**Background**
A crop-monitoring service firm builds and looks after its own equipment in growers' greenhouses. Walking the lettuce beds takes staff time and disturbs the crop. The firm needs a battery-powered inspection carriage that runs on an overhead rail, photographs the leaves at taught stations, samples the air and returns to a charging dock.

**Goals**
- Carry 1.5 kg of sensors: colour, near-infrared and thermal cameras looking straight down from 1.5 to 2.5 m, with lighting, and air temperature, humidity and carbon dioxide sensing.
- Travel at up to 300 mm/s, with 50 N of drive force on a damp rail.
- Stop within 25 mm from full speed.
- Run 8 hours at an average of 30 W, then recharge unattended within 3 hours.
- Let one technician change the battery with hand tools, with the carriage on its rail.

**Constraints**
- 60 sets a year, each with one bay of rail and a dock. The rail must extend bay by bay.
- It hangs from the greenhouse's 50 x 50 x 3 mm steel cross tubes, 2,260 mm apart.
- Carriage at most 500 mm long and 320 mm wide, controls included. Nothing more than 500 mm below the tubes. At most 16 kg.
- Supply 25.6 V nominal, the firm's standard.
- 5 to 45 °C, humid, with condensation dripping from above but no hosing. IP20.
- No damage from a 150 N sideways push at the lowest point, or from 550 N hung on the body, four times its weight.
- An emergency stop that cuts the drive and needs a separate restart.
- A mid-priced product.
- The maker has a general workshop for machining, welding, sheet metal, printing and electronics assembly, and local suppliers for castings, mouldings, extrusions, springs, gears and finishing.

# The design

**What the brief loads**

1. **Tipping governs, not the weight.** I expect a 14 kg carriage, about 140 N. The 150 N push acts 343 mm below the side guides: 51 N m. Wheels 17.5 mm from the rail's middle and hold-down rollers 22 mm out on the other side must resist it, so 51 N m / 39.5 mm = 1.3 kN. With weight and drive preload, each of two wheels sees about 740 N. Hung centrally, 550 N gives only (550 + 140) / 4 + 51 = 224 N on a driven wheel; hung on the tub's side, 123 mm out, about 1.1 kN.

**Hanging and holding on**

2. **An I-section rail, 105 x 60 mm, with wheels on its lower flange.** A 60 x 3 mm round tube would need a hanger round one side, and in aluminium has a tenth of the bending stiffness. The I-section sags 140 x 2260³ / (48 x 69,000 x 2.1 million) = 0.2 mm under the carriage. A slotted box would hide its tread from the cleaning cloth. U-bolts clamp the top flange to the tubes. Fishplate holes and a dowel hole take the next bay.

3. **Two 6 mm side plates, 84 mm apart, straddle the rail.** Four tie bars, milled to length, set them parallel. A welded frame would need its bearing seats bored after welding. Four 60 x 20 mm polyurethane wheels stand on a 200 mm wheelbase. Between plates and web a finger could reach the wheels and side rollers, so the hoods reach in over the wheels, and a bent sheet guard closes each corner. That leaves 13 - 2.5 = 10.5 mm beside the web.

4. **Overhung axles on paired 6001 bearings.** At the hand's push, 740 N x 18.5 mm = 13.7 N m, or 81 MPa in a 12 mm stainless axle, which yields near 200. The inner bearing takes 740 x 32.5 / 14 = 1.7 kN, against a static rating near 2.4 kN.

5. **Side guides and hold-down rollers.** Two fixed and two sprung rollers touch the flange's edges. Each spring gives 36 N x 25 / 50 = 18 N at its roller. After 1 mm a heel meets the plate, with the idler axles still 1.5 mm from the web. Four steel rollers stand 0.3 mm under the flange on eccentric studs. The push bends a stud by about 650 N x 20 mm = 13 N m. Its nut, at 6 N m, clamps with up to 3.75 kN on a 7 mm radius, good for 26 N m at most.

**Getting 50 N out of a damp rail**

6. **Friction drive with a pressure roller.** A rack would grip surely, but every bay would need one. The driven pair carries 75 N of the weight. At an assumed damp friction of 0.4 that pulls 30 N, too little. A sprung lever presses a roller under the flange with 36.7 x 46 / 20 = 84 N. Because the roller sits outboard, the driven pair gains 84 x 42.4 / 35 = 102 N, and 177 x 0.4 = 71 N of grip.

7. **One motor, both wheels on one side.** A single driven wheel would grip with only half of that, 35 N. The 42 mm planetary gear motor lies across the body. A 15 mm HTD 5M belt runs from its 28-tooth pulley round a 24-tooth one on each driven axle. With 24 teeth on the motor too, a nearly empty pack would give 288 mm/s at best. The motor needs 50 N x 30 mm x 28 / 24 = 1.75 N m and gives 2.7 N m. The driver's current limit holds the pull to 55 N, so a blocked carriage stalls before it slips. That is 55 N x 30 / 19.1 = 86 N in the belt; 55 N of tension a span keeps the slack side taut. A jack screw sets it.

8. **Stopping.** The spring brake can lock the wheels, so tyre grip decides: 0.3² / (2 x 71 / 14) = 9 mm, plus 6 mm while the brake closes. Cams open the limit switches about 20 mm before the rubber buffers touch.

**Seeing the crop, keeping the drips out**

9. **A sensor head under the body.** The battery fills the middle of the body, so the cameras hang below it. Their lens fronts lie 84 mm below the signal lamps' tips, which keeps the lamps out of view. One flat plate carries all three cameras. Acrylic covers the colour and infrared lenses. The thermal camera can't see through it and gets an open hole, which the head's fan blows clear.

10. **A gutter under the rail.** The folded deck, sealed to both plates, leads drips over the end bays' sills and out. The tub has drains, and the boards are still to be varnished.

**Energy and the dock**

11. **A 25.6 V, 10 Ah lithium iron phosphate pack** lies low between the plates. Sprung brass shoes, at about 10 N each, meet copper strips in the dock. The strips stay dead until a magnet on the shoes' carrier closes a reed switch.

12. **Leads that let the covers come off.** Front panel and end modules unplug at terminal blocks. Leads cross the plates in grommets, and loops let the front panel stand 100 mm out while its plug is worked.

**Making 60 a year**

- Rail: 6063-T6 extrusion. At 144 m a year a simple die is reasonable.
- Covers, wheel guards, tub and deck: 5052-H32 sheet, 1.5 and 2 mm, laser-cut and bent, with clinch nuts in the tub and end covers.
- Side plates: 6061-T6, laser-cut, then bored and milled where bearings and tie bars locate.
- Caps, trims, dock block and belt guard: printed ASA, which needs no moulds. Threads in the caps and trims are metal inserts.
- Housings, axles and studs: turned. Levers, guides, clips and stops: milled. Posts and simple blocks: sawn bar, drilled and tapped.
- Springs: coiled stainless wire.
- Bought: gear motor, belt, pulleys, wheels, rollers, bearings, battery, switches, screen, cameras, computer, fans and air sensors.

**Assembly and service**

1. Press the bearings onto the axles, push the spindles into their housings and fit the circlips.
2. Build both side plates with wheel guards, guides, pressure lever, housings and wheels.
3. Screw the tie bars to the driven side's plate, slide in the gutter and fit the stops. Close with the other plate, then add the motor and belt.
4. Build the cameras onto the tub's floor, hang the tub, then close the head.
5. Slide in the battery and clamp it; add end modules, caps, panels and hoods.
6. Bolt up the rail, fit the far stop, roll the carriage on and fit the dock.

For a battery change, only the far end module and one clamp come off.

**Check against the brief**

| Target | Verdict |
|---|---|
| 500 mm long, 320 wide | Met: 452 over the drip lips, and 283 over the stop button |
| 500 mm below the tubes | Met: 445 |
| 16 kg | 14 kg estimated; to be weighed |
| 1.5 kg of sensors, 1.5 to 2.5 m | Cameras, lamps and air sensors fitted; focus to be tested |
| 300 mm/s | Needs 95 rpm at the wheels. Unloaded, the motor turns 110 at 24 V, and 92 at the 20 V of a nearly empty pack: 92 x 28 / 24 = 107 rpm at the wheels, or 336 mm/s. To be tested under load |
| 50 N on a damp rail | 71 N of grip estimated, but the 28-tooth pulley leaves 55 N of pull, under a tenth to spare; both to be tested |
| Stop in 25 mm | 15 mm estimated; to be tested |
| 8 h at 30 W | 256 Wh / 30 W = 8.5 h; thin, and to be tested on an aged pack. Below 240 / 256 = 94% of its capacity it falls short, so a larger pack must be sized |
| Recharge in 3 h | 10 Ah / 5 A = 2 h before the final taper; to be tested |
| Battery change on the rail | Met: four screws free the end module and two the clamp, and the 2.4 kg pack slides out |
| 150 N push | Axles and bearings hold; studs, side guides, tyres and tub floor to be tested |
| 550 N hung | Hung centrally, wheels and axles hold. On the tub's side, 1.1 kN x 32.5 / 14 = 2.6 kN overloads a 2.4 kN bearing, and 550 N x 104 mm / 200 mm³ = 286 MPa bends the floor, which yields near 190: missed. Larger bearings and a stiffer floor must be drawn; tub floor round its four screws to be tested |
| Emergency stop | Met: it opens the motor feed and the brake's supply, and the start button must be pressed again |
| 5 to 45 °C, drips | To be tested |
| IP20 | Beside the rail's web 10.5 mm stays open, 10.5 + 1 = 11.5 mm when a side guide gives, and 0.3 x 78 / 39.5 = 0.6 mm more when the carriage rocks: 12.1 mm, over the 12 mm test finger, so the guides' give must be halved. Each bay's sill leaves 12 mm under the deck, and must rise by 2. The vents are 3 and 4 mm wide; to be tested. No protection against spray |
| Tubes, 25.6 V | Met: U-bolts for 50 x 50 mm, 2,260 mm apart; 25.6 V pack |
| Extension bay by bay | The rail's end is drilled for it; the next bay and its fishplates are still to be designed. To pass between the hoods, fishplates and bolts may stand 9 mm off the web at most |
| Mid-priced | Not costed |

Trade-offs I accept:
- The open rail is soft in twist. At mid-bay the push can turn it by up to 59 N m x 2.26 m / (4 x 26 GPa x 12,500 mm⁴) = 0.10 rad, about 40 mm at the head. It springs back.
- The carriage comes off only at a rail end.
- Dust can reach the thermal lens.
Not accepted, and still open: the hoods pass 6 mm under the U-bolts' ends. A finger laid on a hood there can be caught, with up to 55 N of pull behind it. A guard ahead of the U-bolts must be added.

design.py (build123d, millimetres) builds the pieces and their assembly, and ends with product, the parts list, where each made piece names the folder of its shop programs. Its other words: bodies: what moves as one, the first standing still; joins: how the copies of a body hold; joints: a tree, each at 0 in the pose drawn; stops: copies that meet at the end of a range; couples: gears, screws, belts and cables; followers: pushed along until they touch; springs: their two ends; cables: drawn only; order: each copy with the way it comes from, and how far; show: about six seconds of the product at work; stands: false if it is held, hung or bolted down; mounted: what a wall, door or bench holds; yearly: how many are made in a year; spec: the ratings, loads, sizes and flows of such a product; drives: what moves each axis; tools: tool points with their payload. Part 1 of 4:

FILE: design.py
"""Greenhouse rail-mounted crop robot: a battery carriage that runs on the lower flange of an I-rail and looks down at the crop.

X runs along the rail towards the dock, the screen faces -Y, and Z rises from the underside of the sensor head.
"""
import functools
import math

from build123d import *


# ---- Rail and dock
RAIL_L = 2400  # one bay of a line that runs on through the greenhouse
RAIL_END = 404
RAIL_Z, RAIL_H, RAIL_W = 340, 105, 60
FLANGE_T, WEB_T, RAIL_ROOT = 6, 5, 3
TREAD_Z, RAIL_TOP = RAIL_Z + FLANGE_T, RAIL_Z + RAIL_H
EARTH_POINT = (239, 423)  # takes the greenhouse's bonding lead
SPLICE_X, SPLICE_Z = (20, 50), 84  # from the far end and the underside: bolt holes for the next bay's fishplates
DOWEL, DOWEL_Z = (4, 12), 4.5  # takes the pin that lines up the next bay's tread
TAG, STATIONS = (40, 20, 1), (-150, -450, -950, -1550)  # the travel at each position tag; the outer two call for creep speed
TUBE, TUBE_WALL, TUBE_R = 50, 3, 6
TUBE_L = 1200  # the stretch of the greenhouse's cross tube that carries the rail
TUBE_X = (357, -1903)
U_BOLT_Y, U_BOLT_SPAN, U_BOLT_DROP, U_BOLT_HOLE = 18, 59, 17, 7
U_BOLT_FEET = [(x + s * U_BOLT_SPAN / 2, y) for x in TUBE_X for y in (-U_BOLT_Y, U_BOLT_Y) for s in (-1, 1)]
TIE_WRAP_Y, SUPPLY_D = (-80, -475), 10
LEG_TIE_Z, LEG_TO_SUPPLY = (475, 484), (5.5, 9.5)  # two ties hold the supply cable to a U-bolt's leg
JUNCTION, JUNCTION_Y = (30, 44, 36), -556  # terminal box for the charger's lead
CLIP_X = (249, -1950)
CLIP_L, CLIP_W, CLIP_H, CLIP_BASE = 78, 72, 24, 11
CLIP_Z = RAIL_Z - CLIP_BASE
CLIP_SLOT, CLIP_SLOT_H, CLIP_MOUTH, CLIP_BEVEL = RAIL_W + 0.6, FLANGE_T + 0.5, 22, 2
CLIP_LUG = (14, 22, 13)  # meets the buffer's whole face
CLIP_SCREWS = [(x, y) for x in (-25, 25) for y in (-19, 19)]
CAM_L, CAM_H, CAM_RAMP, CAM_Y = 20, 8, (8, 4), (-32.5, -27)  # opens a limit switch 20 before the buffer touches
CAM_FOOT, CAM_SCREW_Y, CAM_THREAD = 4, (-21, -12), 7
DOCK_X, DOCK_L, DOCK_W, DOCK_H, DOCK_WALL = 260, 68, 70, 14, 3
DOCK_Z = CLIP_Z - DOCK_H
DOCK_SCREW_Y, DOCK_SCREW_SEAT, DOCK_THREAD = 28, 8.5, 7.8  # the heads lie 7 of creepage from the strips
CONTACT_Y, CONTACT_W = 17, 12
STRIP_L, STRIP_T, STRIP_SCREW_X = 68, 3, 28
STRIP_LUG_X, STRIP_LUG_TURN, LUG_WINDOW = -18, 30, (18, 10)
LUG_D, LUG_T, LUG_L, LUG_BARREL, LOCK_WASHER = 6, 0.8, 11, 4, (6.2, 3.1, 0.8)  # DIN 46234 3-2.5; DIN 127 M3
REED, REED_X = (14, 5, 4), -17
GRIP_X, GRIP_GAP = (20, 32), SUPPLY_D - 0.6  # two cheeks squeeze the supply cable's sheath

# ---- Skin
SKIN, GAP = 1.5, 0.3
HALF_L, HALF_W = 150, 125
SEAM_Z, UNDER_Z = 322, 154
PANEL_R, PANEL_RETURN = 12, 84
HOOD_TOP, HOOD_R = 422, 28.5
HOOD_SLOT, HOOD_SLOT_X, HOOD_SLOT_Z = (28, 3), (31, 71, 111), (341.5, 347.5, 353.5)
EDGE_SCREW_X = 139
HOOD_SCREWS = [(x, 331) for x in (-120, -40, 40, 120)]
CAP_SCREWS = [(s * EDGE_SCREW_X, 360) for s in (-1, 1)]
ROW_SCREWS = [(x, z) for z in (316, 175) for x in (-120, 0, 120)]
TAB_SCREW_Z = (273, 217)
TAB_SCREWS = [(s * EDGE_SCREW_X, z) for s in (-1, 1) for z in TAB_SCREW_Z]
CAP_D, CAP_EDGE, CAP_WALL, CAP_LIP = 20, 12, 3, 6
CAP_FIX_Z = (339, 395)
END_X, END_R, END_Z0, END_Z1 = 225, 30, 150, 312
TAB_X, TAB_Z0, TAB_Z1 = 132, 184, 304
END_SLOT, END_SLOT_PITCH, END_SLOT_Z = (18, 4), (26, 9.7), 179.5
TRIM_Z, TRIM_PROUD, TRIM_LIP, TRIM_WALL, TRIM_BEVEL = 142, 0.5, 4, 3, 3
TRIM_X = HALF_L + GAP
TRIM_POSTS = [(x, s * y) for x, y in ((165, 107), (209, 90)) for s in (-1, 1)]
TRIM_POST_L, TRIM_DRAW, TRIM_SOCKET, TRIM_SCREW_SINK = 150, 0.4, 6, 7  # the screws draw both trims against the cover's edges
TRIM_DRAINS, DRAIN = [(168, s * 45) for s in (-1, 1)], 5
BAY_W, BAY_Z, BAY_FLOOR, BAY_SILL, BAY_DRIP = 76, 286, 8, 296, 1.5
SENSOR, SENSOR_X, SENSOR_SCREW_Y = (11, 68, 13), 218.5, 26
READER, BAY_SEAT = (40, 40, 26), 4  # the tag reader in the far bay, and what its screws and the sensors' clamp
UNDER_PORTS = [(190, -22), (190, 22), (198, 60)]
HEAD_X, HEAD_Y, HEAD_R, HEAD_SEAM = 85, 83, 10, 9
HEAD_SCREW_Z, HEAD_LIP = (18, 73, 128), 2
HEAD_SLOT, HEAD_SLOT_PITCH, HEAD_SLOT_Z = (15, 4), (19, 7.5), 25.5

# ---- Controls, as (x, z) on the front panel
PORT_22, PORT_12 = 22.3, 12.2  # IEC 60947-5-1 mounting hole; 5 x 20 fuse holder
SCREEN_AT, SCREEN, SCREEN_CUT, SCREEN_GLASS, SCREEN_DEEP = (0, 232), (142, 82), (132, 74), (100, 58), 30
METER_AT, METER, METER_CUT, METER_GLASS = (-97, 205), (48, 29), (45.5, 26.5), (36, 17)
SELECTOR_AT, START_AT, STOP_AT = (-110, 267), (110, 267), (114, 206)
FUSES_AT = [(-116 + 18 * k, 236) for k in range(3)]
LABEL_AT, LABEL = (-72, 174), (66, 11, 0.5)

# ---- Chassis
TUB_T, TUB_R, TUB_TOP = 2, 11, 338
FLOOR_Z = UNDER_Z + SKIN
FLOOR_TOP = FLOOR_Z + TUB_T
TUB_Y = HALF_W - SKIN
END_Y = TUB_Y - TUB_T
TUB_WINDOW, TUB_WINDOW_Z = (262, 124), 245
TUB_DRAINS = [(x, y) for x in (-105, 105) for y in (-65, 65)]
CLINCH_HOLE = 5.4  # M4 self-clinching nut
PLATE_Y, PLATE_T = 42, 6
PLATE_OUT = PLATE_Y + PLATE_T
PLATE_X, EAR_X, PLATE_ARCH = 148, 168, (230, 6)
BAR = 15  # square stock of tie bars, cap posts and pivot blocks
TIE_X, TIE_Z = 130, (FLOOR_TOP + BAR / 2, 300.5)
TIE_UPRIGHT_Y, TIE_CROSS_Y, TIE_THREAD = 19, 10, 14
MORTISE, MORTISE_R, MORTISE_DEEP, TENON_L, TENON_FIT = 14, 3.5, 2, 2.5, 0.05  # the tie bars' ends locate the side plates
TIE_Y = PLATE_Y + MORTISE_DEEP
DECK_Z, DECK_T, DECK_X, DECK_W, DECK_H = TIE_Z[1] + BAR / 2, 2, 158, 75, 12
DECK_SEAL = (2 * PLATE_X, 8, 6)  # squeezed by a quarter
LOW_WINDOW, LOW_WINDOW_Z = (72, 56), 206
CABLE_HOLE, CABLE_BORE, CABLE_HOLE_AT = 35, 28, (87, 268)
LIMIT_HOLE, LIMIT_BORE, LIMIT_HOLE_Z = 12, 8, 332
POLE_PITCH, SOCKET_DEEP, SOCKET_H, SOCKET_FLANGE, PLUG_DEEP = 5.08, 18, 17, 5, 16
POLES = {"Panel": 14, "Dock end": 12, "Far end": 10}
PANEL_SOCKET_AT, END_SOCKET_AT = (-87, 196), (128, 246)
HOOP_BORE, HOOP_Z = 10, 7.5  # self-adhesive cable clips
DECK_CLIP_X, FLOOR_CLIP_AT, SCREEN_CLIP_X, SCREEN_CLIP_Z = 85, (55, 99), (0, 45), 207
POST_X, POST_Y, POST_L = 153.5, PLATE_OUT + BAR / 2, 72
POST_Z = sum(CAP_FIX_Z) / 2
POST_SCREW_Z = (POST_Z - 14, POST_Z + 14)
FINGER_Y = 13  # hoods and wheel guards reach in to here, 10.5 from the rail's web
SHIELD_X, SHIELD_Z, SHIELD_LEG = 143, (325, 350, 419), 35  # the leg passes outside the rail's flange and the switch cams
BATTERY, BATTERY_Z, RUNNER, RUNNER_Y, RUNNER_SCREW_X = (244, 80, 70), FLOOR_TOP + BAR, (240, 10, BAR), 28, 70
PORT, PORT_Y, PORT_Z = (8, 16, 8), 29, 42  # XT60 sockets on the pack's far end: load in front, charge behind
CLAMP_W, CLAMP_REACH, CLAMP_ADJUST = 40, 98, 1
PAD, PAD_T, CUSHION_T, CUSHION_Z = (20, 36), 4, 20, 54
CLAMP_Z = BATTERY_Z + BATTERY[2] + 0.7 * PAD_T
BOARD, BOARD_Z, BOARD_LIFT, PCB_T = (160, 80), 206, 8, 1.6
BOARD_HOLES = [(x, y) for x in (-75, 75) for y in (-18, 35)] + [(0, 35)]  # a straight driver reaches all five through the tub's window
PLUGS = {"dock end": (59, 27), "stop": (38, 27), "screen": (20, 27), "motor": (4, 24), "brake": (-15, 27), "feed": (-34, 24),
         "power": (-51, 24), "far end": (-64, 6), "limits": (60, 6), "computer": (-60, -10), "head": (-60, -24)}  # x, and height over the board's middle
LAMP_PLUG = (-60, 30)
FAN, FAN_T, FAN_BORE, FAN_PITCH = 40, 10, 37.4, 32
FAN_HOLES = [(s * FAN_PITCH / 2, s * FAN_PITCH / 2) for s in (-1, 1)]
END_FAN, HEAD_FAN, FAN_COLLAR = (75, 190), (48, 59.8), (50, 4)
GROMMET_AT, GROMMET_HOLE, GROMMET_BORE = (-45, 63), 20, 15

# ---- Wheels and drive
WHEEL_X, WHEEL_D, WHEEL_W, WHEEL_Y, HUB_D = 100, 60, 20, 7.5, 48
HUB_GROOVE_D, HUB_GROOVE_W = 46, 6  # keys the tyre to its hub
WHEEL_Z = TREAD_Z + WHEEL_D / 2
AXLE_D, AXLE_Y, COLLAR_D, IDLER_END, DRIVE_END = 12, 5, 16, 56.5, 85
GROOVE_D, GROOVE_W = 11.5, 1.1  # DIN 471 12 x 1
KEY, KEY_L, KEY_SINK, KEYWAY_TOP = 4, 16, 2.5, 7.8  # DIN 6885 A 4 x 4 x 16
BEARING_D, BEARING_W, BEARING_Y = 28, 8, (32, 46)  # 6001-2RS
RING_GROOVE_D, RING_GROOVE_W = 29.4, 1.3  # DIN 472 28 x 1.2
HOUSING_Y, HOUSING_END, HOUSING_BORE, HOUSING_FIT = 28.5, 56, 36, 0.05
HOUSING_FLANGE, HOUSING_PCD, HOUSING_LIP = 54, 45, 24
PULLEY_Y, PULLEY_TEETH, MOTOR_TEETH, BELT_PITCH, BELT_TEETH, BELT_W = 57, 24, 28, 5, 120, 15  # HTD 5M
PULLEY_HUB, PULLEY_L, PULLEY_RIM = 8, 28, 1.5
PITCH_R, MOTOR_R = [teeth * BELT_PITCH / (2 * math.pi) for teeth in (PULLEY_TEETH, MOTOR_TEETH)]
BELT_Y = PULLEY_Y + (PULLEY_HUB + PULLEY_L) / 2
BELT_SLANT = ((BELT_TEETH - PULLEY_TEETH) * BELT_PITCH - 2 * WHEEL_X) / 2
BELT_STEP, BELT_RISE = MOTOR_R - PITCH_R, math.acos(WHEEL_X / BELT_SLANT)
for _ in range(5):  # closes in on the lower spans' slope, which the motor's larger pulley steepens
    BELT_RISE = math.acos((WHEEL_X - BELT_STEP * math.sin(BELT_RISE)) / (BELT_SLANT - BELT_STEP * BELT_RISE))
MOTOR_Z = WHEEL_Z - (BELT_SLANT - BELT_STEP * BELT_RISE) * math.sin(BELT_RISE) + BELT_STEP * math.cos(BELT_RISE)
KEY_Y = (WHEEL_Y + WHEEL_W / 2, PULLEY_Y + 10)
MOTOR_D, MOTOR_PILOT, MOTOR_PCD, MOTOR_SHAFT, MOTOR_REACH, MOTOR_FLAT = 42, 25, 32, 8, 22, 16
GEARBOX_L, MOTOR_L, BRAKE_L, ENCODER_L = 50, 67, 26, 14
MOTOR_PLATE, MOTOR_ADJUST, MOTOR_LIFT = (92, 66, 4), 4, 10
MOTOR_Y = PLATE_OUT + MOTOR_LIFT
MOTOR_SLOTS = [(x, z) for x in (-36, 36) for z in (-20, 20)]
JACK_Z, JACK_DEEP, JACK_SCREW = 327, 20, 30
JACK_OUT = MOTOR_LIFT + MOTOR_PLATE[2] / 2
GUARD_R, GUARD_WALL, GUARD_RISE, GUARD_H, GUARD_SEAT = 27, 2.5, 38, 28, 26
GUARD_W = 152
GUARD_SCREWS = [(s * 20, -25) for s in (-1, 1)]

# ---- Guides and stops
ROLLER_D, ROLLER_W, ROLLER_LIP = 26, 10, 2
ROLLER_BEARING = (6, 19, 6)  # 626-2RS
GUIDE_X, GUIDE_Y = 128, RAIL_W / 2 + ROLLER_D / 2
GUIDE_Z0, GUIDE_T, GUIDE_SCREW_Z, GUIDE_SCREW_X = 324, 11.8, 316.5, 7
GUIDE_TOP = GUIDE_Z0 + GUIDE_T
GUIDE_W, GUIDE_LEG, GUIDE_NOSE, GUIDE_FOOT = 26, 10, 13, 309
GUIDE_WINDOW, GUIDE_WINDOW_Z = (32, 29), 337.5
SPACER_D, SPACER_L = 9, RAIL_Z - GUIDE_TOP
PIVOT_X, PIVOT_L, PIVOT_SCREW_X, SPRING_X, ARM_W = 78, 30, 9, 103, 12
HEEL_X, HEEL_GAP = 15, 0.3
GUIDE_SPRING = dict(wire=1.2, outer=9.8, active_coils=6, free_length=24, fitted_length=30 - (BAR + ARM_W) / 2)
LIFT_X, LIFT_GAP, STUD_AF, STUD_OFFSET, STUD_SHANK, STUD_KEY_HOLE = 52, 0.3, 14, 1.5, 18, 6
LIFT_D, LIFT_W, LIFT_RACE, STUD_L = 19, 12, 13, 14  # yoke track roller NATR 6
LIFT_Z = RAIL_Z - LIFT_GAP - LIFT_D / 2
PRESS_PIVOT, PRESS_TIP, PRESS_ARM = (-20, 358), (20, -31), 46  # 37 N of spring give 84 N at the roller
PRESS_W, PRESS_T, PRESS_STEP, PRESS_NOSE_T, PRESS_BORE = 14, 15.8, 9, 9.8, 8.03
PRESS_PIN, PRESS_LIFT, PRESS_PLAY = 50, 3, 0.1
PRESS_PIN_Z = PRESS_PLAY - BAR / 2
PRESS_SPRING = dict(wire=1.2, outer=9.8, active_coils=14, free_length=51, fitted_length=PRESS_PIN - PRESS_W - PRESS_LIFT)
PRESS_SEAT = (PRESS_PIVOT[0] + PRESS_W / 2 + PRESS_SPRING["fitted_length"], BAR / 2 - PLATE_Y, PRESS_PIVOT[1] + PRESS_ARM)
STOP_Z, STOP_W, STOP_H, STOP_STEP, STOP_BORE = DECK_Z + DECK_T, 50, 27, 12, 8
STOP_X0, STOP_FACE = 122, 139
BUFFER, BUFFER_D, BUFFER_STUD, BUFFER_Y, BUFFER_Z = 15, 20, 18, 9, 326.5
SWITCH_X, SWITCH_Y, SWITCH_Z, SWITCH_PITCH, SWITCH_L, SWITCH_T = 153, 26, 314.6, 9.5, 19.8, 6.4
BRACKET_T, BRACKET_H, BRACKET_Z, BRACKET_END, BRACKET_SCREW_Y, BRACKET_THREAD, BRACKET_ADJUST = 2, 12, 317.5, 163, (-6, -14), 7, 1.5
LEVER_HINGE, LEVER_LIFT = (-8.6, 7.6), 12.5
CARRIER_X, CARRIER_Z, CARRIER, CARRIER_TRAVEL, CARRIER_PIN_X, CARRIER_BORE = 192, 297, (40, 54, 9), 4.5, 11, 6.3
SHOE_L, SHOE_H, SHOE_RAMP, SHOE_SCREW_X, SHOE_LUG_X = 38, 8, (11, 4), 5, -14
CARRIER_R, CARRIER_NOTCH, MAGNET, MAGNET_SEAT = 2, 10, (10, 3), 9.9
SHOE_SPRING = dict(wire=0.8, outer=9, active_coils=4, free_length=15, fitted_length=CARRIER_Z - BAY_Z)
TRAVEL = (CLIP_X[1] + CLIP_L / 2 + STOP_FACE + BUFFER, CLIP_X[0] - CLIP_L / 2 - STOP_FACE - BUFFER)
DOCKED = TRAVEL[1] - CAM_L + 2  # where the limit switch ends a run at creep speed

# ---- Inside the sensor head
HEAD_PLATE_T, PANE_T, PANE, LAMP_LIFT = 4, 4, (140, 134), 12
GASKET_T, GASKET_GAP, GASKET_OPENING, PANE_SPACER_D = 3, 2, (124, 124, 24), 7  # four spacers stop the squeeze at a third
HEAD_POST, HEAD_POST_SCREW_X, HEAD_POST_THREAD = (25, 10), 8, 9.5
HEAD_POST_Y = HEAD_Y - 2 * SKIN - HEAD_POST[1] / 2
CAMERA, CAMERA_Y, CAMERA_Z, CAMERA_L, LENS_D, LENS_Z = 29, (-46, 0, 46), 50, 44, 28, 11
C_MOUNT, C_MOUNT_L, C_MOUNT_PITCH = 25.4, 4, 25.4 / 32  # C mount, 1 inch x 32
CAMERA_X = (CAMERA - HEAD_POST[0]) / 2
CAMERA_SCREW_Z, CAMERA_HOLE, APERTURE = (62, 82), 3.2, 30
CAMERA_PLATE, CAMERA_PLATE_Z, CAMERA_PLATE_SCREW_Z = (158, 64, 4), 84, (60, 108)
COMPUTER_HOLES = [(y, z) for y in (-29, 29) for z in (-24.5, 24.5)]  # 58 x 49 single-board computer pattern
COMPUTER_LIFT, USB_FACE, USB_Y, USB_Z, USB_PLUG = 6, 54, (-18, 0, 18), 9, (14, 15, 27)
LIGHT_X, LIGHT_SLOT = 46, (104, 18)
PANE_SCREWS = [(x, y) for x in (-63, 63) for y in (-60, 60)]
LAMP_Z = HEAD_PLATE_T + GASKET_GAP + PANE_T + LAMP_LIFT
LAMP_CUT = (34, 124)

# ---- Threads: pitch, clearance hole, countersink
PITCH = {2: 0.4, 2.5: 0.45, 3: 0.5, 4: 0.7, 5: 0.8, 6: 1, 8: 1.25}
CLEAR = {3: 3.4, 4: 4.5, 5: 5.5, 6: 6.6, 8: 8.2}
SINK = {3: 6.72, 4: 8.96}  # ISO 10642
LEAD_IN = 0.4

UP = (Align.CENTER, Align.CENTER, Align.MIN)
DOWN = (Align.CENTER, Align.CENTER, Align.MAX)
X, Y, Z = Vector(1, 0, 0), Vector(0, 1, 0), Vector(0, 0, 1)
CUT = Mode.SUBTRACT


def at(point, axis=Z):
    """A place whose z points along axis: out of a hole, or from a screw's tip to its head."""
    return Plane(point, z_dir=axis).location


def ring_of(diameter, count=4, start=45):
    return [(diameter / 2 * math.cos(a), diameter / 2 * math.sin(a)) for a in (math.radians(start + 360 * k / count) for k in range(count))]


def block(x0, x1, y0, y1, z0, z1, mode=Mode.ADD):
    with Locations(((x0 + x1) / 2, (y0 + y1) / 2, (z0 + z1) / 2)):
        Box(abs(x1 - x0), abs(y1 - y0), abs(z1 - z0), mode=mode)


def disc(diameter, z0, z1, mode=Mode.ADD):
    with Locations((0, 0, (z0 + z1) / 2)):
        Cylinder(diameter / 2, abs(z1 - z0), mode=mode)


def hexagon(across_flats, z0, z1, mode=Mode.ADD):
    with BuildSketch(Plane.XY.offset(z0)) as flats:
        RegularPolygon(across_flats / 2, 6, major_radius=False)
    extrude(flats.sketch, z1 - z0, mode=mode)


def drilled(places, diameter, depth):
    with Locations(*places):
        Cylinder(diameter / 2, depth, align=DOWN, mode=CUT)


def tapped(places, size, depth):
    """Blind threads; the tap drill runs three pitches deeper."""
    drilled(places, size, depth)
    drilled(places, round(size - PITCH[size], 1), depth + 3 * PITCH[size])


def countersunk(places, size, depth):
    with Locations(*places):
        CounterSinkHole(CLEAR[size] / 2, SINK[size] / 2, depth, 90)


def folded(corners, radius, thickness, plane):
    """The section of a folded sheet, through the corners of its middle line, with that inside radius."""
    with BuildSketch(plane) as section:
        with BuildLine():
            FilletPolyline(*corners, radius=radius + thickness / 2)
        trace(line_width=thickness)
    return section.sketch


def turned(*outline):
    """Half the section of a turned piece, from (diameter, z) corners."""
    with BuildSketch(Plane.XZ) as section:
        with BuildLine():
            Polyline(*[(d / 2, z) for d, z in outline], close=True)
        make_face()
    return section.sketch


# ======== Rail and dock

def rail_section():
    with BuildSketch() as section:
        with Locations((0, RAIL_H / 2)):
            Rectangle(WEB_T, RAIL_H)
            with GridLocations(1, RAIL_H - FLANGE_T, 1, 2):
                RectangleRounded(RAIL_W, FLANGE_T, 0.5)
        fillet([v for v in section.vertices() if abs(v.X) < WEB_T and 0 < v.Y < RAIL_H], RAIL_ROOT)
    return section.sketch


def make_rail():
    with BuildPart() as rail:
        extrude(Plane.YZ * rail_section(), RAIL_L, dir=-X)
        drilled([at((x - RAIL_END, y, RAIL_H)) for x, y in U_BOLT_FEET], U_BOLT_HOLE, FLANGE_T)
        drilled([at((EARTH_POINT[0] - RAIL_END, -WEB_T / 2, EARTH_POINT[1] - RAIL_Z), -Y)], 4, WEB_T)
        drilled([at((x - RAIL_L, -WEB_T / 2, SPLICE_Z), -Y) for x in SPLICE_X], CLEAR[6], WEB_T)
        drilled([at((-RAIL_L, 0, DOWEL_Z), -X)], *DOWEL)
    return rail.part


JUNCTION_SCREW_Y, JUNCTION_SCREW_Z = [JUNCTION_Y + s * (JUNCTION[1] / 2 + 6) for s in (-1, 1)], -8


def make_cross_tube():
    with BuildPart() as tube:
        with BuildSketch(Plane.XZ):
            RectangleRounded(TUBE, TUBE, TUBE_R)
            RectangleRounded(TUBE - 2 * TUBE_WALL, TUBE - 2 * TUBE_WALL, TUBE_R - TUBE_WALL, mode=CUT)
        extrude(amount=TUBE_L / 2, both=True)
        drilled([at((-TUBE / 2, y, JUNCTION_SCREW_Z), -X) for y in JUNCTION_SCREW_Y], 3, TUBE_WALL)
    return tube.part


def make_rail_clip():
    """End stop: it slides over the lower flange, and four screws clamp it. At 2 N m they hold 2.4 kN; more would bend its lips."""
    with BuildPart() as clip:
        Box(CLIP_L, CLIP_W, CLIP_H, align=UP)
        chamfer(clip.edges().filter_by(Axis.X).group_by(Axis.Z)[-1], CLIP_BEVEL)
        block(-CLIP_L / 2, CLIP_LUG[0] - CLIP_L / 2, BUFFER_Y - CLIP_LUG[1] / 2, BUFFER_Y + CLIP_LUG[1] / 2, -CLIP_LUG[2], 0)
        block(-CLIP_L, CLIP_L, -CLIP_SLOT / 2, CLIP_SLOT / 2, CLIP_BASE, CLIP_BASE + CLIP_SLOT_H, CUT)
        block(-CLIP_L, CLIP_L, -CLIP_MOUTH / 2, CLIP_MOUTH / 2, CLIP_BASE, CLIP_H, CUT)
        drilled([at((x, y, CLIP_H)) for x, y in CLIP_SCREWS], 6, CLIP_H - CLIP_BASE)
        tapped([at((DOCK_X - CLIP_X[0], s * DOCK_SCREW_Y, 0), -Z) for s in (-1, 1)], 4, DOCK_THREAD)
        tapped([at((-CLIP_L / 2, y, CAM_H / 2), -X) for y in CAM_SCREW_Y], 3, CAM_THREAD)
    return clip.part


def make_switch_cam():
    """A ramp for the limit switch. It seats on the clip's end at x = 0, flush with its underside."""
    run, rise = CAM_RAMP
    with BuildPart() as cam:
        with BuildSketch(Plane.XZ.offset(-CAM_Y[1])):
            Polygon((0, 0), (0, CAM_H), (-CAM_L, CAM_H), (-CAM_L, rise), (run - CAM_L, 0), align=None)
        extrude(amount=CAM_Y[1] - CAM_Y[0])
        block(-CAM_FOOT, 0, CAM_Y[0], CAM_SCREW_Y[1] + CAM_H / 2, 0, CAM_H)
        drilled([at((-CAM_FOOT, y, CAM_H / 2), -X) for y in CAM_SCREW_Y], CLEAR[3], CAM_FOOT)
    return cam.part


STRIP_SCREWS = [(x, y) for y in (-CONTACT_Y, CONTACT_Y) for x in (-STRIP_SCREW_X, STRIP_SCREW_X)]
STRIP_LUGS = [Location((STRIP_LUG_X, s * CONTACT_Y), -s * STRIP_LUG_TURN) for s in (-1, 1)]


def make_dock_block():
    """Insulating tray for the two charging strips, open towards its cable. The lugs lie on the strips, in windows of its floor."""
    with BuildPart() as dock:
        Box(DOCK_L, DOCK_W, DOCK_H, align=UP)
        fillet(dock.edges().filter_by(Axis.Z).group_by(Axis.X)[0], 3)
        block(DOCK_WALL - DOCK_L / 2, DOCK_L, DOCK_WALL - DOCK_W / 2, DOCK_W / 2 - DOCK_WALL, DOCK_WALL, DOCK_H, CUT)
        with Locations((0, -DOCK_SCREW_Y), (0, DOCK_SCREW_Y)):
            disc(13, 0, DOCK_H)
            disc(CLEAR[4], 0, DOCK_H, CUT)
            disc(8.2, 0, DOCK_SCREW_SEAT, CUT)
        for s in (-1, 1):
            block(*GRIP_X, s * GRIP_GAP / 2, s * (GRIP_GAP / 2 + DOCK_WALL), DOCK_WALL, DOCK_H)
        drilled([at((x, y, DOCK_WALL)) for x, y in STRIP_SCREWS], CLEAR[3], DOCK_WALL)
        with BuildSketch():
            with Locations(*STRIP_LUGS), Locations((LUG_WINDOW[0] / 2, 0)):
                SlotCenterToCenter(*LUG_WINDOW)
        extrude(amount=DOCK_WALL, mode=CUT)
    return dock.part


def make_dock_strip():
    with BuildPart() as strip:
        with BuildSketch():
            RectangleRounded(STRIP_L, CONTACT_W, 1.5)
        extrude(amount=STRIP_T)
        countersunk([at((x, 0, 0), -Z) for x in (-STRIP_SCREW_X, STRIP_LUG_X, STRIP_SCREW_X)], 3, STRIP_T)
    return strip.part


# ======== Skin

FACE_Y = SKIN / 2 - HALF_W
PANEL_FOLD = ([(FACE_Y, SEAM_Z - GAP), (FACE_Y, UNDER_Z + SKIN / 2), (-PANEL_RETURN, UNDER_Z + SKIN / 2)], PANEL_R, SKIN, Plane.YZ)
HOOD_FOLD = ([(FACE_Y, SEAM_Z + GAP), (FACE_Y, HOOD_TOP - SKIN / 2), (-FINGER_Y, HOOD_TOP - SKIN / 2)], HOOD_R, SKIN, Plane.YZ)
END_FOLD = ([(x, s * (END_Y - SKIN / 2)) for s in (-1, 1) for x in (TAB_X, END_X - SKIN / 2)[::-s]], END_R - SKIN, SKIN, Plane.XY.offset(END_Z0))
HEAD_FOLD = ([(-HEAD_SEAM, SKIN / 2 - HEAD_Y), (HEAD_X - SKIN / 2, SKIN / 2 - HEAD_Y), (HEAD_X - SKIN / 2, HEAD_Y - 1.5 * SKIN), (-HEAD_SEAM, HEAD_Y - 1.5 * SKIN)],
             HEAD_R - SKIN, SKIN, Plane.XY.offset(HEAD_PLATE_T + GAP))


def side_panel():
    with BuildPart() as panel:
        extrude(folded(*PANEL_FOLD), HALF_L, both=True)
        with BuildSketch(Plane.XZ.offset(HALF_W)):
            with Locations(*ROW_SCREWS, *TAB_SCREWS):
                Circle(CLEAR[4] / 2)
        extrude(amount=-SKIN, mode=CUT)
    return panel.part


def make_front_panel():
    with BuildPart() as panel:
        add(side_panel())
        with BuildSketch(Plane.XZ.offset(HALF_W)):
            with Locations(SCREEN_AT):
                RectangleRounded(*SCREEN_CUT, 1)
            with Locations(METER_AT):
                RectangleRounded(*METER_CUT, 0.5)
            with Locations(SELECTOR_AT, START_AT, STOP_AT):
                Circle(PORT_22 / 2)
            with Locations(*FUSES_AT):
                Circle(PORT_12 / 2)
        extrude(amount=-SKIN, mode=CUT)
    return panel.part


def make_rear_panel():
    return side_panel()


def sticker(long, wide, thick):
    with BuildPart() as label:
        with BuildSketch():
            RectangleRounded(long, wide, 1)
        extrude(amount=thick)
    return label.part


def make_name_plate():
    return sticker(*LABEL)


def make_hood():
    with BuildPart() as hood:
        extrude(folded(*HOOD_FOLD), HALF_L, both=True)
        with BuildSketch(Plane.XZ.offset(HALF_W)):
            with Locations(*[(s * x, z) for s in (-1, 1) for x in HOOD_SLOT_X for z in HOOD_SLOT_Z]):
                SlotOverall(*HOOD_SLOT)
            with Locations(*HOOD_SCREWS, *CAP_SCREWS):
                Circle(CLEAR[4] / 2)
        extrude(amount=-SKIN, mode=CUT)
    return hood.part


def hood_section(inset, x):
    """The hood's outline at x, drawn in by inset along its front and top."""
    with BuildSketch(Plane.YZ.offset(x)) as section:
        with Locations((-PLATE_OUT - GAP, SEAM_Z + GAP)):
            Rectangle(HALF_W - inset - PLATE_OUT - GAP, HOOD_TOP - inset - SEAM_Z - GAP, align=(Align.MAX, Align.MIN))
        fillet(section.vertices().group_by(Axis.Y)[-1].sort_by(Axis.X)[0], HOOD_R + SKIN - inset)
    return section.sketch


@functools.cache
def make_right_cap():
    """Closes the hood's end. Its lip carries the hood, and its tongue takes the hood's end screw."""
    end, seat, (screw_x, screw_z) = HALF_L + CAP_D, POST_X + BAR / 2, CAP_SCREWS[1]
    outer_edges = lambda part: [e for e in part.faces().sort_by(Axis.X)[-1].edges() if e.center().Z > SEAM_Z + 1 and e.center().Y < -PLATE_OUT - 1]
    with BuildPart() as room:
        extrude(hood_section(SKIN + CAP_WALL, HALF_L - CAP_LIP), CAP_LIP + CAP_D - CAP_WALL)
        fillet(outer_edges(room), CAP_EDGE - CAP_WALL)
    with BuildPart() as cap:
        extrude(hood_section(GAP, TRIM_X), end - TRIM_X)
        fillet(outer_edges(cap), CAP_EDGE)
        extrude(hood_section(SKIN + 0.1, HALF_L - CAP_LIP), CAP_LIP + GAP)
        block(0, TRIM_X, -HALF_W, 0, 0, TUB_TOP + 1, CUT)
        add(room.part, mode=CUT)
        block(screw_x - 7, HALF_L + 4, -TUB_Y, 12 - TUB_Y, screw_z - 7, screw_z + 7)
        drilled([at((screw_x, -TUB_Y, screw_z), -Y)], 5, 12)
        block(seat, end - 1, -POST_Y - BAR / 2, -PLATE_OUT - GAP, SEAM_Z + GAP, POST_Z + POST_L / 2)
        with Locations(*[at((end, -POST_Y, z), X) for z in CAP_FIX_Z]):
            CounterBoreHole(CLEAR[4] / 2, 4, (end - seat) / 2, end - seat)
    return cap.part


def make_left_cap():
    with BuildPart() as cap:
        add(make_right_cap())
        mirror(about=Plane.YZ, mode=Mode.REPLACE)
    return cap.part


def make_end_cover():
    with BuildPart() as cover:
        extrude(folded(*END_FOLD), END_Z1 - END_Z0, dir=Z)
        for z0, z1 in ((END_Z0, TAB_Z0), (TAB_Z1, END_Z1)):  # what is left tucks behind the tub's walls
            block(TAB_X, TRIM_X, -HALF_W, HALF_W, z0, z1, CUT)
        block(END_X - SKIN, END_X, -BAY_W / 2, BAY_W / 2, BAY_Z - BAY_DRIP - GAP, END_Z1, CUT)
        with BuildSketch(Plane.YZ.offset(END_X)):
            with Locations((0, END_SLOT_Z)), GridLocations(*END_SLOT_PITCH, 6, 4):
                SlotOverall(*END_SLOT)
        extrude(amount=-SKIN, mode=CUT)
        drilled([at((EDGE_SCREW_X, s * END_Y, z), s * Y) for s in (-1, 1) for z in TAB_SCREW_Z], CLINCH_HOLE, SKIN)
    return cover.part


def end_outline(inset, z, back=TRIM_X):
    """The end cover's outline in plan, drawn in by inset."""
    with BuildSketch(Plane.XY.offset(z)) as plan:
        with Locations((back, 0)):
            Rectangle(END_X - inset - back, 2 * (END_Y - inset), align=(Align.MIN, Align.CENTER))
        fillet(plan.vertices().group_by(Axis.X)[-1], END_R - inset)
    return plan.sketch


TRIM_INSET = SKIN + 0.2
CARRIER_PINS = [(CARRIER_X + s * CARRIER_PIN_X, 0) for s in (-1, 1)]
SENSOR_SCREWS = [(SENSOR_X, s * SENSOR_SCREW_Y) for s in (-1, 1)]


def make_shoulder_trim():
    """Lid of the end cover, with the bay that the dock enters. The bay's floor is closed, and sheds the deck's water over a lip."""
    bay, rib_end = BAY_W / 2, CARRIER_X + CARRIER[0] / 2 - 3
    with BuildPart() as trim:
        extrude(end_outline(-TRIM_PROUD, END_Z1), SEAM_Z - END_Z1)
        fillet([e for e in trim.edges().group_by(Axis.Z)[-1] if e.center().X > TRIM_X + 1], 2)
        extrude(end_outline(TRIM_INSET, END_Z1), -TRIM_LIP)
        block(TRIM_X, END_X - TRIM_INSET, -bay - TRIM_WALL, bay + TRIM_WALL, BAY_Z - BAY_FLOOR, END_Z1)
        block(TRIM_X + TRIM_WALL, END_X + 1, -bay, bay, BAY_Z, SEAM_Z, CUT)
        block(TRIM_X, END_X, -bay, bay, BAY_SILL, SEAM_Z, CUT)
        block(END_X - TRIM_INSET, END_X + 1, GAP - bay, bay - GAP, BAY_Z - BAY_DRIP, BAY_Z)  # drip lip
        block(TRIM_X, rib_end, -7, 7, BAY_Z - 15, BAY_Z)  # keel for the inserts
        for s in (-1, 1):  # the shoe carrier's lower stops
            block(TRIM_X, rib_end, s * 23, s * 27, BAY_Z, CARRIER_Z - CARRIER_TRAVEL)
        drilled([at((x, y, BAY_Z)) for x, y in CARRIER_PINS], 6, 12)
        drilled([at((x, y, BAY_Z)) for x, y in SENSOR_SCREWS], 4, 6)
        drilled([at((x, y, END_Z1 - TRIM_LIP), -Z) for x, y in TRIM_POSTS], 5, 8)
    return trim.part


def make_bottom_trim():
    """Floor of the end cover: it carries the lamps, the air sensors and a fan."""
    back, (fan_y, fan_z), inner = TRIM_X + TRIM_WALL, END_FAN, END_Y - TRIM_INSET
    floor = END_Z1 - TRIM_LIP - TRIM_POST_L - TRIM_DRAW
    seat, mouth = TRIM_Z + TRIM_SCREW_SINK, floor + TRIM_SOCKET
    funnel = [(8.5, TRIM_Z), (8.5, seat), (CLEAR[4], seat), (CLEAR[4], floor), (8.5, floor), (8.5, floor + 2), (14, mouth)]
    with BuildPart() as socket:
        revolve(turned((0, TRIM_Z), *funnel, (0, mouth)), Axis.Z)
    with BuildPart() as trim:
        extrude(end_outline(-TRIM_PROUD, TRIM_Z), END_Z0 - TRIM_Z)
        chamfer([e for e in trim.edges().group_by(Axis.Z)[0] if e.center().X > TRIM_X + 1], TRIM_BEVEL)
        extrude(end_outline(TRIM_INSET, END_Z0), TRIM_LIP)
        extrude(end_outline(TRIM_INSET + TRIM_WALL, TRIM_Z + TRIM_WALL, back), 20, mode=CUT)
        block(TRIM_X, back, -inner, inner, END_Z0, fan_z - FAN / 2 - 1)
        block(TRIM_X, back, fan_y - FAN / 2 - 3, fan_y + FAN / 2 + 3, END_Z0, fan_z + FAN / 2 + 3)
        drilled([at((back, fan_y, fan_z), X)], FAN_BORE, TRIM_WALL)
        drilled([at((back, fan_y + y, fan_z + z), X) for y, z in FAN_HOLES], CLEAR[3], TRIM_WALL)
        with Locations(*TRIM_POSTS):
            disc(17, TRIM_Z + TRIM_WALL, mouth)
            add(socket.part, mode=CUT)
        drilled([at((x, y, TRIM_Z), -Z) for x, y in TRIM_DRAINS], DRAIN, TRIM_WALL)
        drilled([at((x, y, TRIM_Z), -Z) for x, y in UNDER_PORTS], PORT_22 + 0.2, TRIM_WALL)
    return trim.part


def make_head_shell():
    """Half of the sensor head. Its outer leg laps over the inner leg of the other half."""
    with BuildPart() as shell:
        extrude(folded(*HEAD_FOLD), FLOOR_Z - HEAD_PLATE_T - 2 * GAP, dir=Z)
        with BuildSketch(Plane.YZ.offset(HEAD_X)):
            with Locations((0, HEAD_SLOT_Z)), GridLocations(*HEAD_SLOT_PITCH, 6, 3):
                SlotOverall(*HEAD_SLOT)
        extrude(amount=-SKIN, mode=CUT)
        drilled([at((0, HEAD_Y, z), Y) for z in HEAD_SCREW_Z], CLEAR[3], 2 * HEAD_Y)
    return shell.part


# ======== Chassis

FLOOR_SCREWS = [(x, y) for x in (-TIE_X, TIE_X) for y in (-TIE_UPRIGHT_Y, TIE_UPRIGHT_Y)]
HEAD_POST_SCREWS = [(x, y) for y in (-HEAD_POST_Y, HEAD_POST_Y) for x in (-HEAD_POST_SCREW_X, HEAD_POST_SCREW_X)]
RUNNER_SCREWS = [(x, y) for y in (-RUNNER_Y, RUNNER_Y) for x in (-RUNNER_SCREW_X, RUNNER_SCREW_X)]
TUB_FOLD = ([(s * (TUB_Y - TUB_T / 2), z) for s in (-1, 1) for z in (TUB_TOP, FLOOR_Z + TUB_T / 2)[::-s]], TUB_R, TUB_T, Plane.YZ)
DECK_FOLD = ([(s * (DECK_W - DECK_T) / 2, z) for s in (-1, 1) for z in (DECK_Z + DECK_H, DECK_Z + DECK_T / 2)[::-s]], DECK_T, DECK_T, Plane.YZ)
CLAMP_X = TIE_X + BAR / 2 + TUB_T / 2
CLAMP_FOLD = ([(CLAMP_X, FLOOR_TOP + CLAMP_ADJUST + 0.5), (CLAMP_X, CLAMP_Z + TUB_T / 2), (CLAMP_REACH, CLAMP_Z + TUB_T / 2)], 2.5, TUB_T, Plane.XZ)


def make_tub():
    """Floor and both face frames in one U."""
    with BuildPart() as tub:
        extrude(folded(*TUB_FOLD), HALF_L, both=True)
        with BuildSketch(Plane.XZ):
            with Locations((0, TUB_WINDOW_Z)):
                RectangleRounded(*TUB_WINDOW, 3)
            with Locations(*HOOD_SCREWS, *ROW_SCREWS):
                Circle(CLINCH_HOLE / 2)
            with Locations(*TAB_SCREWS):
                Circle(CLEAR[4] / 2)
            with Locations(*STUDS):
                Circle(STUD_KEY_HOLE / 2)
        extrude(amount=HALF_W, both=True, mode=CUT)
        with BuildSketch(Plane.XY.offset(FLOOR_Z)):
            with Locations(*FLOOR_SCREWS, *HEAD_POST_SCREWS, *RUNNER_SCREWS):
                Circle(CLEAR[4] / 2)
            with Locations(*TUB_DRAINS):
                Circle(DRAIN / 2)
            with Locations(GROMMET_AT):
                Circle(GROMMET_HOLE / 2)
            with Locations(HEAD_FAN):
                Circle(FAN_BORE / 2 - 1)
                with Locations(*FAN_HOLES):
                    Circle(CLEAR[3] / 2)
        extrude(amount=TUB_T, mode=CUT)
    return tub.part


def both_ends(*points):
    return [(s * x, z) for s in (-1, 1) for x, z in points]


AXLES = both_ends((WHEEL_X, WHEEL_Z))
HOUSING_SCREWS = [(x + u, z + v) for x, z in AXLES for u, v in ring_of(HOUSING_PCD)]
TIE_ENDS = both_ends(*[(TIE_X, z) for z in TIE_Z])
POST_SCREWS = both_ends(*[(POST_X, z) for z in POST_SCREW_Z])
MOTOR_SCREWS = [(x, MOTOR_Z + z) for x, z in MOTOR_SLOTS]
GUIDE_SCREWS = both_ends(*[(GUIDE_X + s * GUIDE_SCREW_X, GUIDE_SCREW_Z) for s in (-1, 1)])
PIVOT_SCREWS = both_ends(*[(PIVOT_X + s * PIVOT_SCREW_X, GUIDE_SCREW_Z) for s in (-1, 1)])
SPRING_PINS = both_ends((SPRING_X, GUIDE_Z0 + 6))
STUDS = both_ends((LIFT_X, LIFT_Z))
BOARD_POSTS = [(x, BOARD_Z + y) for x, y in BOARD_HOLES]
JACK_SCREWS = both_ends((PIVOT_SCREW_X, JACK_Z))
PRESS_SCREWS = [(PRESS_SEAT[0] + BAR / 2, PRESS_SEAT[2] + s * PIVOT_SCREW_X) for s in (-1, 1)]
SOCKET_SEATS = {"Panel": Location(PANEL_SOCKET_AT, 180), "Dock end": Location((-END_SOCKET_AT[0], END_SOCKET_AT[1]), 90), "Far end": Location(END_SOCKET_AT, -90)}


def socket_ears(name):
    return both_ends((POLES[name] * POLE_PITCH / 2 + SOCKET_FLANGE, -SOCKET_DEEP / 2))


def socket_screws(*names):
    return [tuple((SOCKET_SEATS[name] * Pos(*ear)).position)[:2] for name in names for ear in socket_ears(name)]


DRIVE_THREADS = {3: socket_screws("Panel"), 5: MOTOR_SCREWS + GUIDE_SCREWS + JACK_SCREWS + PRESS_SCREWS, 6: [PRESS_PIVOT]}
IDLER_THREADS = {3: BOARD_POSTS + socket_screws("Dock end", "Far end"), 5: PIVOT_SCREWS + SPRING_PINS}


def side_plate(*hole_sets):
    """A side plate lying flat, with y for height; each set is (diameter, places)."""
    foot = FLOOR_TOP + 0.5
    with BuildPart() as plate:
        with BuildSketch() as outline:
            with Locations((0, foot)):
                Rectangle(2 * PLATE_X, SEAM_Z + GAP - foot, align=(Align.CENTER, Align.MIN))
                RectangleRounded(PLATE_ARCH[0], 2 * PLATE_ARCH[1], 4, mode=CUT)
            with Locations((0, SEAM_Z + GAP)):
                Rectangle(2 * EAR_X, HOOD_TOP - SKIN - SEAM_Z - GAP, align=(Align.CENTER, Align.MIN))
            fillet(outline.vertices().group_by(Axis.Y)[-1], CAP_EDGE)
            fillet(outline.vertices().group_by(Axis.Y)[0], 1.5)
            with Locations((0, LOW_WINDOW_Z)):
                RectangleRounded(*LOW_WINDOW, 8, mode=CUT)
            with Locations(*both_ends(CABLE_HOLE_AT)):
                Circle(CABLE_HOLE / 2, mode=CUT)
            with Locations(*both_ends((GUIDE_X, GUIDE_WINDOW_Z))):
                RectangleRounded(*GUIDE_WINDOW, 3, mode=CUT)
            with Locations((0, MOTOR_Z)):
                SlotCenterToCenter(2 * MOTOR_ADJUST, MOTOR_D + 2, rotation=90, mode=CUT)
        extrude(amount=PLATE_T)
        with BuildSketch():
            with Locations(*TIE_ENDS):
                RectangleRounded(MORTISE, MORTISE, MORTISE_R)
        extrude(amount=MORTISE_DEEP, mode=CUT)
        with Locations(*[(x, z, PLATE_T) for x, z in AXLES]):
            CounterSinkHole(HOUSING_BORE / 2, HOUSING_BORE / 2 + LEAD_IN, PLATE_T, 90)
        for diameter, places in ((4, HOUSING_SCREWS), (CLEAR[6], TIE_ENDS), (CLEAR[4], POST_SCREWS), (CLEAR[8], STUDS), *hole_sets):
            with Locations(*places):
                Hole(diameter / 2)
    return plate.part


def make_drive_plate():
    return side_plate(*DRIVE_THREADS.items())


def make_idler_plate():
    return side_plate(*IDLER_THREADS.items(), (LIMIT_HOLE, [(0, LIMIT_HOLE_Z)]))


def make_tie_bar():
    """Its tenons bottom in the side plates' mortises, which keep the plates level and the bar from turning."""
    with BuildPart() as bar:
        with BuildSketch(Plane.XZ):
            RectangleRounded(MORTISE - TENON_FIT, MORTISE - TENON_FIT, MORTISE_R)
        extrude(amount=TIE_Y, both=True)
        chamfer([e for e in bar.edges() if abs(e.center().Y) > PLATE_Y], LEAD_IN)
        Box(BAR, 2 * (TIE_Y - TENON_L), BAR)
        tapped([at((0, s * TIE_Y, 0), s * Y) for s in (-1, 1)], 6, TIE_THREAD)
        drilled([at((0, s * TIE_UPRIGHT_Y, BAR / 2)) for s in (-1, 1)], 4, BAR)
        drilled([at((BAR / 2, s * TIE_CROSS_Y, 0), X) for s in (-1, 1)], 4, BAR)
    return bar.part


def make_deck():
    """A gutter under the rail. It reaches over both bays' sills, and so leads the drips out of the body."""
    with BuildPart() as deck:
        extrude(folded(*DECK_FOLD), DECK_X, both=True)
        drilled([at((x, y, STOP_Z)) for x, y in FLOOR_SCREWS], CLEAR[4], DECK_T)
    return deck.part


def make_deck_seal():
    with BuildPart() as seal:
        Box(*DECK_SEAL, align=UP)
    return seal.part


def make_fan_collar():
    """Keeps what condenses on the tub's floor out of the sensor head."""
    wide, high = FAN_COLLAR
    with BuildPart() as collar:
        with BuildSketch():
            RectangleRounded(wide, wide, 6)
            RectangleRounded(FAN, FAN, 2, mode=CUT)
        extrude(amount=high)
    return collar.part


def make_cap_post():
    with BuildPart() as post:
        Box(BAR, BAR, POST_L)
        drilled([at((BAR / 2, 0, z - POST_Z), X) for z in CAP_FIX_Z], 4, BAR)
        drilled([at((0, BAR / 2, z - POST_Z), Y) for z in POST_SCREW_Z], 4, BAR)
    return post.part


def make_right_wheel_guard():
    """Keeps fingers from the wheel and the side roller at the channel's end. The cap post's screws hold it."""
    tab_y, wing_x = SKIN / 2 - PLATE_Y, SHIELD_X + SKIN / 2
    low, step, top = SHIELD_Z
    with BuildPart() as guard:
        extrude(folded([(POST_X + BAR / 2, tab_y), (wing_x, tab_y), (wing_x, -FINGER_Y)], SKIN, SKIN, Plane.XY.offset(low)), top - low, dir=Z)
        block(SHIELD_X - 1, SHIELD_X + SKIN + 1, -SHIELD_LEG, 0, low - 1, step, CUT)
        drilled([at((POST_X, SKIN - PLATE_Y, z), Y) for z in POST_SCREW_Z], CLEAR[4], SKIN)
    return guard.part


def make_left_wheel_guard():
    with BuildPart() as guard:
        add(make_right_wheel_guard())
        mirror(about=Plane.YZ, mode=Mode.REPLACE)
    return guard.part


def make_battery_runner():
    """Level with the tie bars, so that the pack slides straight out at the far end."""
    with BuildPart() as runner:
        Box(*RUNNER)
        drilled([at((s * RUNNER_SCREW_X, 0, BAR / 2)) for s in (-1, 1)], 4, BAR)
    return runner.part


def make_battery_clamp():
    """Its slots take up the pack's height, so that the pads can be squeezed by 30%."""
    with BuildPart() as clamp:
        extrude(folded(*CLAMP_FOLD), CLAMP_W / 2, both=True)
        with BuildSketch(Plane.YZ.offset(CLAMP_X)):
            with Locations((-TIE_CROSS_Y, TIE_Z[0]), (TIE_CROSS_Y, TIE_Z[0])):
                SlotCenterToCenter(2 * CLAMP_ADJUST, CLEAR[4], rotation=90)
        extrude(amount=TUB_T, both=True, mode=CUT)
    return clamp.part


def make_battery_pad():
    return sticker(*PAD, PAD_T)


def make_battery_cushion():
    """The pair takes up 2 more or less in the pack's length."""
    return sticker(*PAD, CUSHION_T)


def make_controller_board():
    with BuildPart() as board:
        with BuildSketch():
            Rectangle(*BOARD)
            with Locations(*BOARD_HOLES):
                Circle(1.6, mode=CUT)
        extrude(amount=PCB_T)
    return board.part


# ======== Wheels and drive

def housing_outline():
    """Measured from the housing's inboard end."""
    pilot, seat, end = HOUSING_BORE - HOUSING_FIT, PLATE_OUT - HOUSING_Y, HOUSING_END - HOUSING_Y
    ring, lip = BEARING_Y[0] - HOUSING_Y, BEARING_Y[1] + BEARING_W - HOUSING_Y
    outside = [(pilot - 1, 0), (pilot, 0.5), (pilot, seat), (HOUSING_FLANGE, seat), (HOUSING_FLANGE, end)]
    inside = [(BEARING_D + 0.8, 0), (BEARING_D, 0.4), (BEARING_D, lip), (HOUSING_LIP, lip), (HOUSING_LIP, end)]
    return outside, inside, ring


def make_bearing_housing():
    outside, inside, ring = housing_outline()
    with BuildPart() as housing:
        revolve(turned(*outside, *inside[::-1]), Axis.Z)
        disc(RING_GROOVE_D, ring - RING_GROOVE_W, ring, CUT)
        drilled([at((x, y, outside[-1][1])) for x, y in ring_of(HOUSING_PCD)], CLEAR[4], HOUSING_END - PLATE_OUT)
    return housing.part


BEARING_SPACER = (BEARING_D - 0.2, HOUSING_LIP, BEARING_Y[1] - BEARING_Y[0] - BEARING_W - 0.1)
AXLE_SLEEVE = (COLLAR_D, 12.2, BEARING_Y[1] - BEARING_Y[0] - BEARING_W)
ROLLER_SPACER = (SPACER_D, 6.2, SPACER_L)


def sleeve(outside, inside, length):
    with BuildPart() as ring:
        disc(outside, 0, length)
        disc(inside, 0, length, CUT)
    return ring.part


def make_bearing_spacer():
    return sleeve(*BEARING_SPACER)


def make_axle_sleeve():
    """Lies between the inner rings, which are pressed on before the axle goes into its housing."""
    return sleeve(*AXLE_SLEEVE)


AXLE_COLLAR = (WHEEL_Y + WHEEL_W - AXLE_Y, BEARING_Y[0] - AXLE_Y)
AXLE_GROOVES = (WHEEL_Y - GROOVE_W - AXLE_Y, BEARING_Y[1] + BEARING_W - AXLE_Y)
HUB_SEAT, JOURNAL, CENTRE_HOLE = AXLE_D - 0.02, AXLE_D + 0.01, 3  # hub and pulley slide on; the bearings' seat is m5
JOURNAL_END = AXLE_GROOVES[1] + GROOVE_W / 2

def axle(end, keys):
    """Measured from the wheel's end."""
    length, (collar0, collar1) = end - AXLE_Y, AXLE_COLLAR
    with BuildPart() as shaft:
        revolve(turned((0, 0), (HUB_SEAT - 0.8, 0), (HUB_SEAT, 0.4), (HUB_SEAT, collar0), (COLLAR_D, collar0), (COLLAR_D, collar1),
                       (JOURNAL, collar1), (JOURNAL, JOURNAL_END), (HUB_SEAT, JOURNAL_END), (HUB_SEAT, length - 0.4), (HUB_SEAT - 0.8, length), (0, length)), Axis.Z)
        for z in AXLE_GROOVES:
            revolve(turned((GROOVE_D, z), (COLLAR_D, z), (COLLAR_D, z + GROOVE_W), (GROOVE_D, z + GROOVE_W)), Axis.Z, mode=CUT)
        with BuildSketch(Plane.YZ.offset(AXLE_D / 2 - KEY_SINK)):
            with Locations(*[(0, y - AXLE_Y) for y in keys]):
                SlotOverall(KEY_L, KEY, rotation=90)
        extrude(amount=KEY, mode=CUT)
    return shaft.part


def make_drive_axle():
    end = DRIVE_END - AXLE_Y
    with BuildPart() as shaft:
        add(axle(DRIVE_END, KEY_Y))
        revolve(turned((0, end), (CENTRE_HOLE, end), (0, end - CENTRE_HOLE * math.cos(math.radians(30)))), Axis.Z, mode=CUT)
    return shaft.part


def make_idler_axle():
    return axle(IDLER_END, KEY_Y[:1])


HUB_W = WHEEL_W - 0.1
HUB_GROOVE_Z = [(HUB_W + s * HUB_GROOVE_W) / 2 for s in (-1, 1)]


def hub_groove():
    z0, z1 = HUB_GROOVE_Z
    return turned((HUB_GROOVE_D, z0), (HUB_D, z0), (HUB_D, z1), (HUB_GROOVE_D, z1))


def make_wheel_hub():
    with BuildPart() as hub:
        revolve(turned((AXLE_D, 0.4), (AXLE_D + 0.8, 0), (HUB_D, 0), (HUB_D, HUB_W), (AXLE_D + 0.8, HUB_W), (AXLE_D, HUB_W - 0.4)), Axis.Z)
        revolve(hub_groove(), Axis.Z, mode=CUT)
        block(0, KEYWAY_TOP, -KEY / 2, KEY / 2, 0, HUB_W, CUT)
    return hub.part


def make_tyre():
    with BuildPart() as tyre:
        add(sleeve(WHEEL_D, HUB_D, HUB_W))
        chamfer([e for e in tyre.edges().filter_by(GeomType.CIRCLE) if e.radius > HUB_D / 2 + 1], 1)
        revolve(hub_groove(), Axis.Z)
    return tyre.part


def make_motor_plate():
    """The jack screw pushes it down its slots to tension the belt, to 55 N a span. The gearbox screws sit in notches of the pilot hole."""
    with BuildPart() as plate:
        with BuildSketch():
            RectangleRounded(*MOTOR_PLATE[:2], 5)
            with Locations(*MOTOR_SLOTS):
                SlotCenterToCenter(2 * MOTOR_ADJUST, CLEAR[5], rotation=90, mode=CUT)
            Circle(MOTOR_PILOT / 2 + 0.15, mode=CUT)
            for angle in (-45, 45):
                SlotCenterToCenter(MOTOR_PCD, CLEAR[4], rotation=angle, mode=CUT)
        extrude(amount=MOTOR_PLATE[2])
        drilled([at((x, y, MOTOR_PLATE[2])) for x, y in GUARD_SCREWS], 3, MOTOR_PLATE[2])
    return plate.part
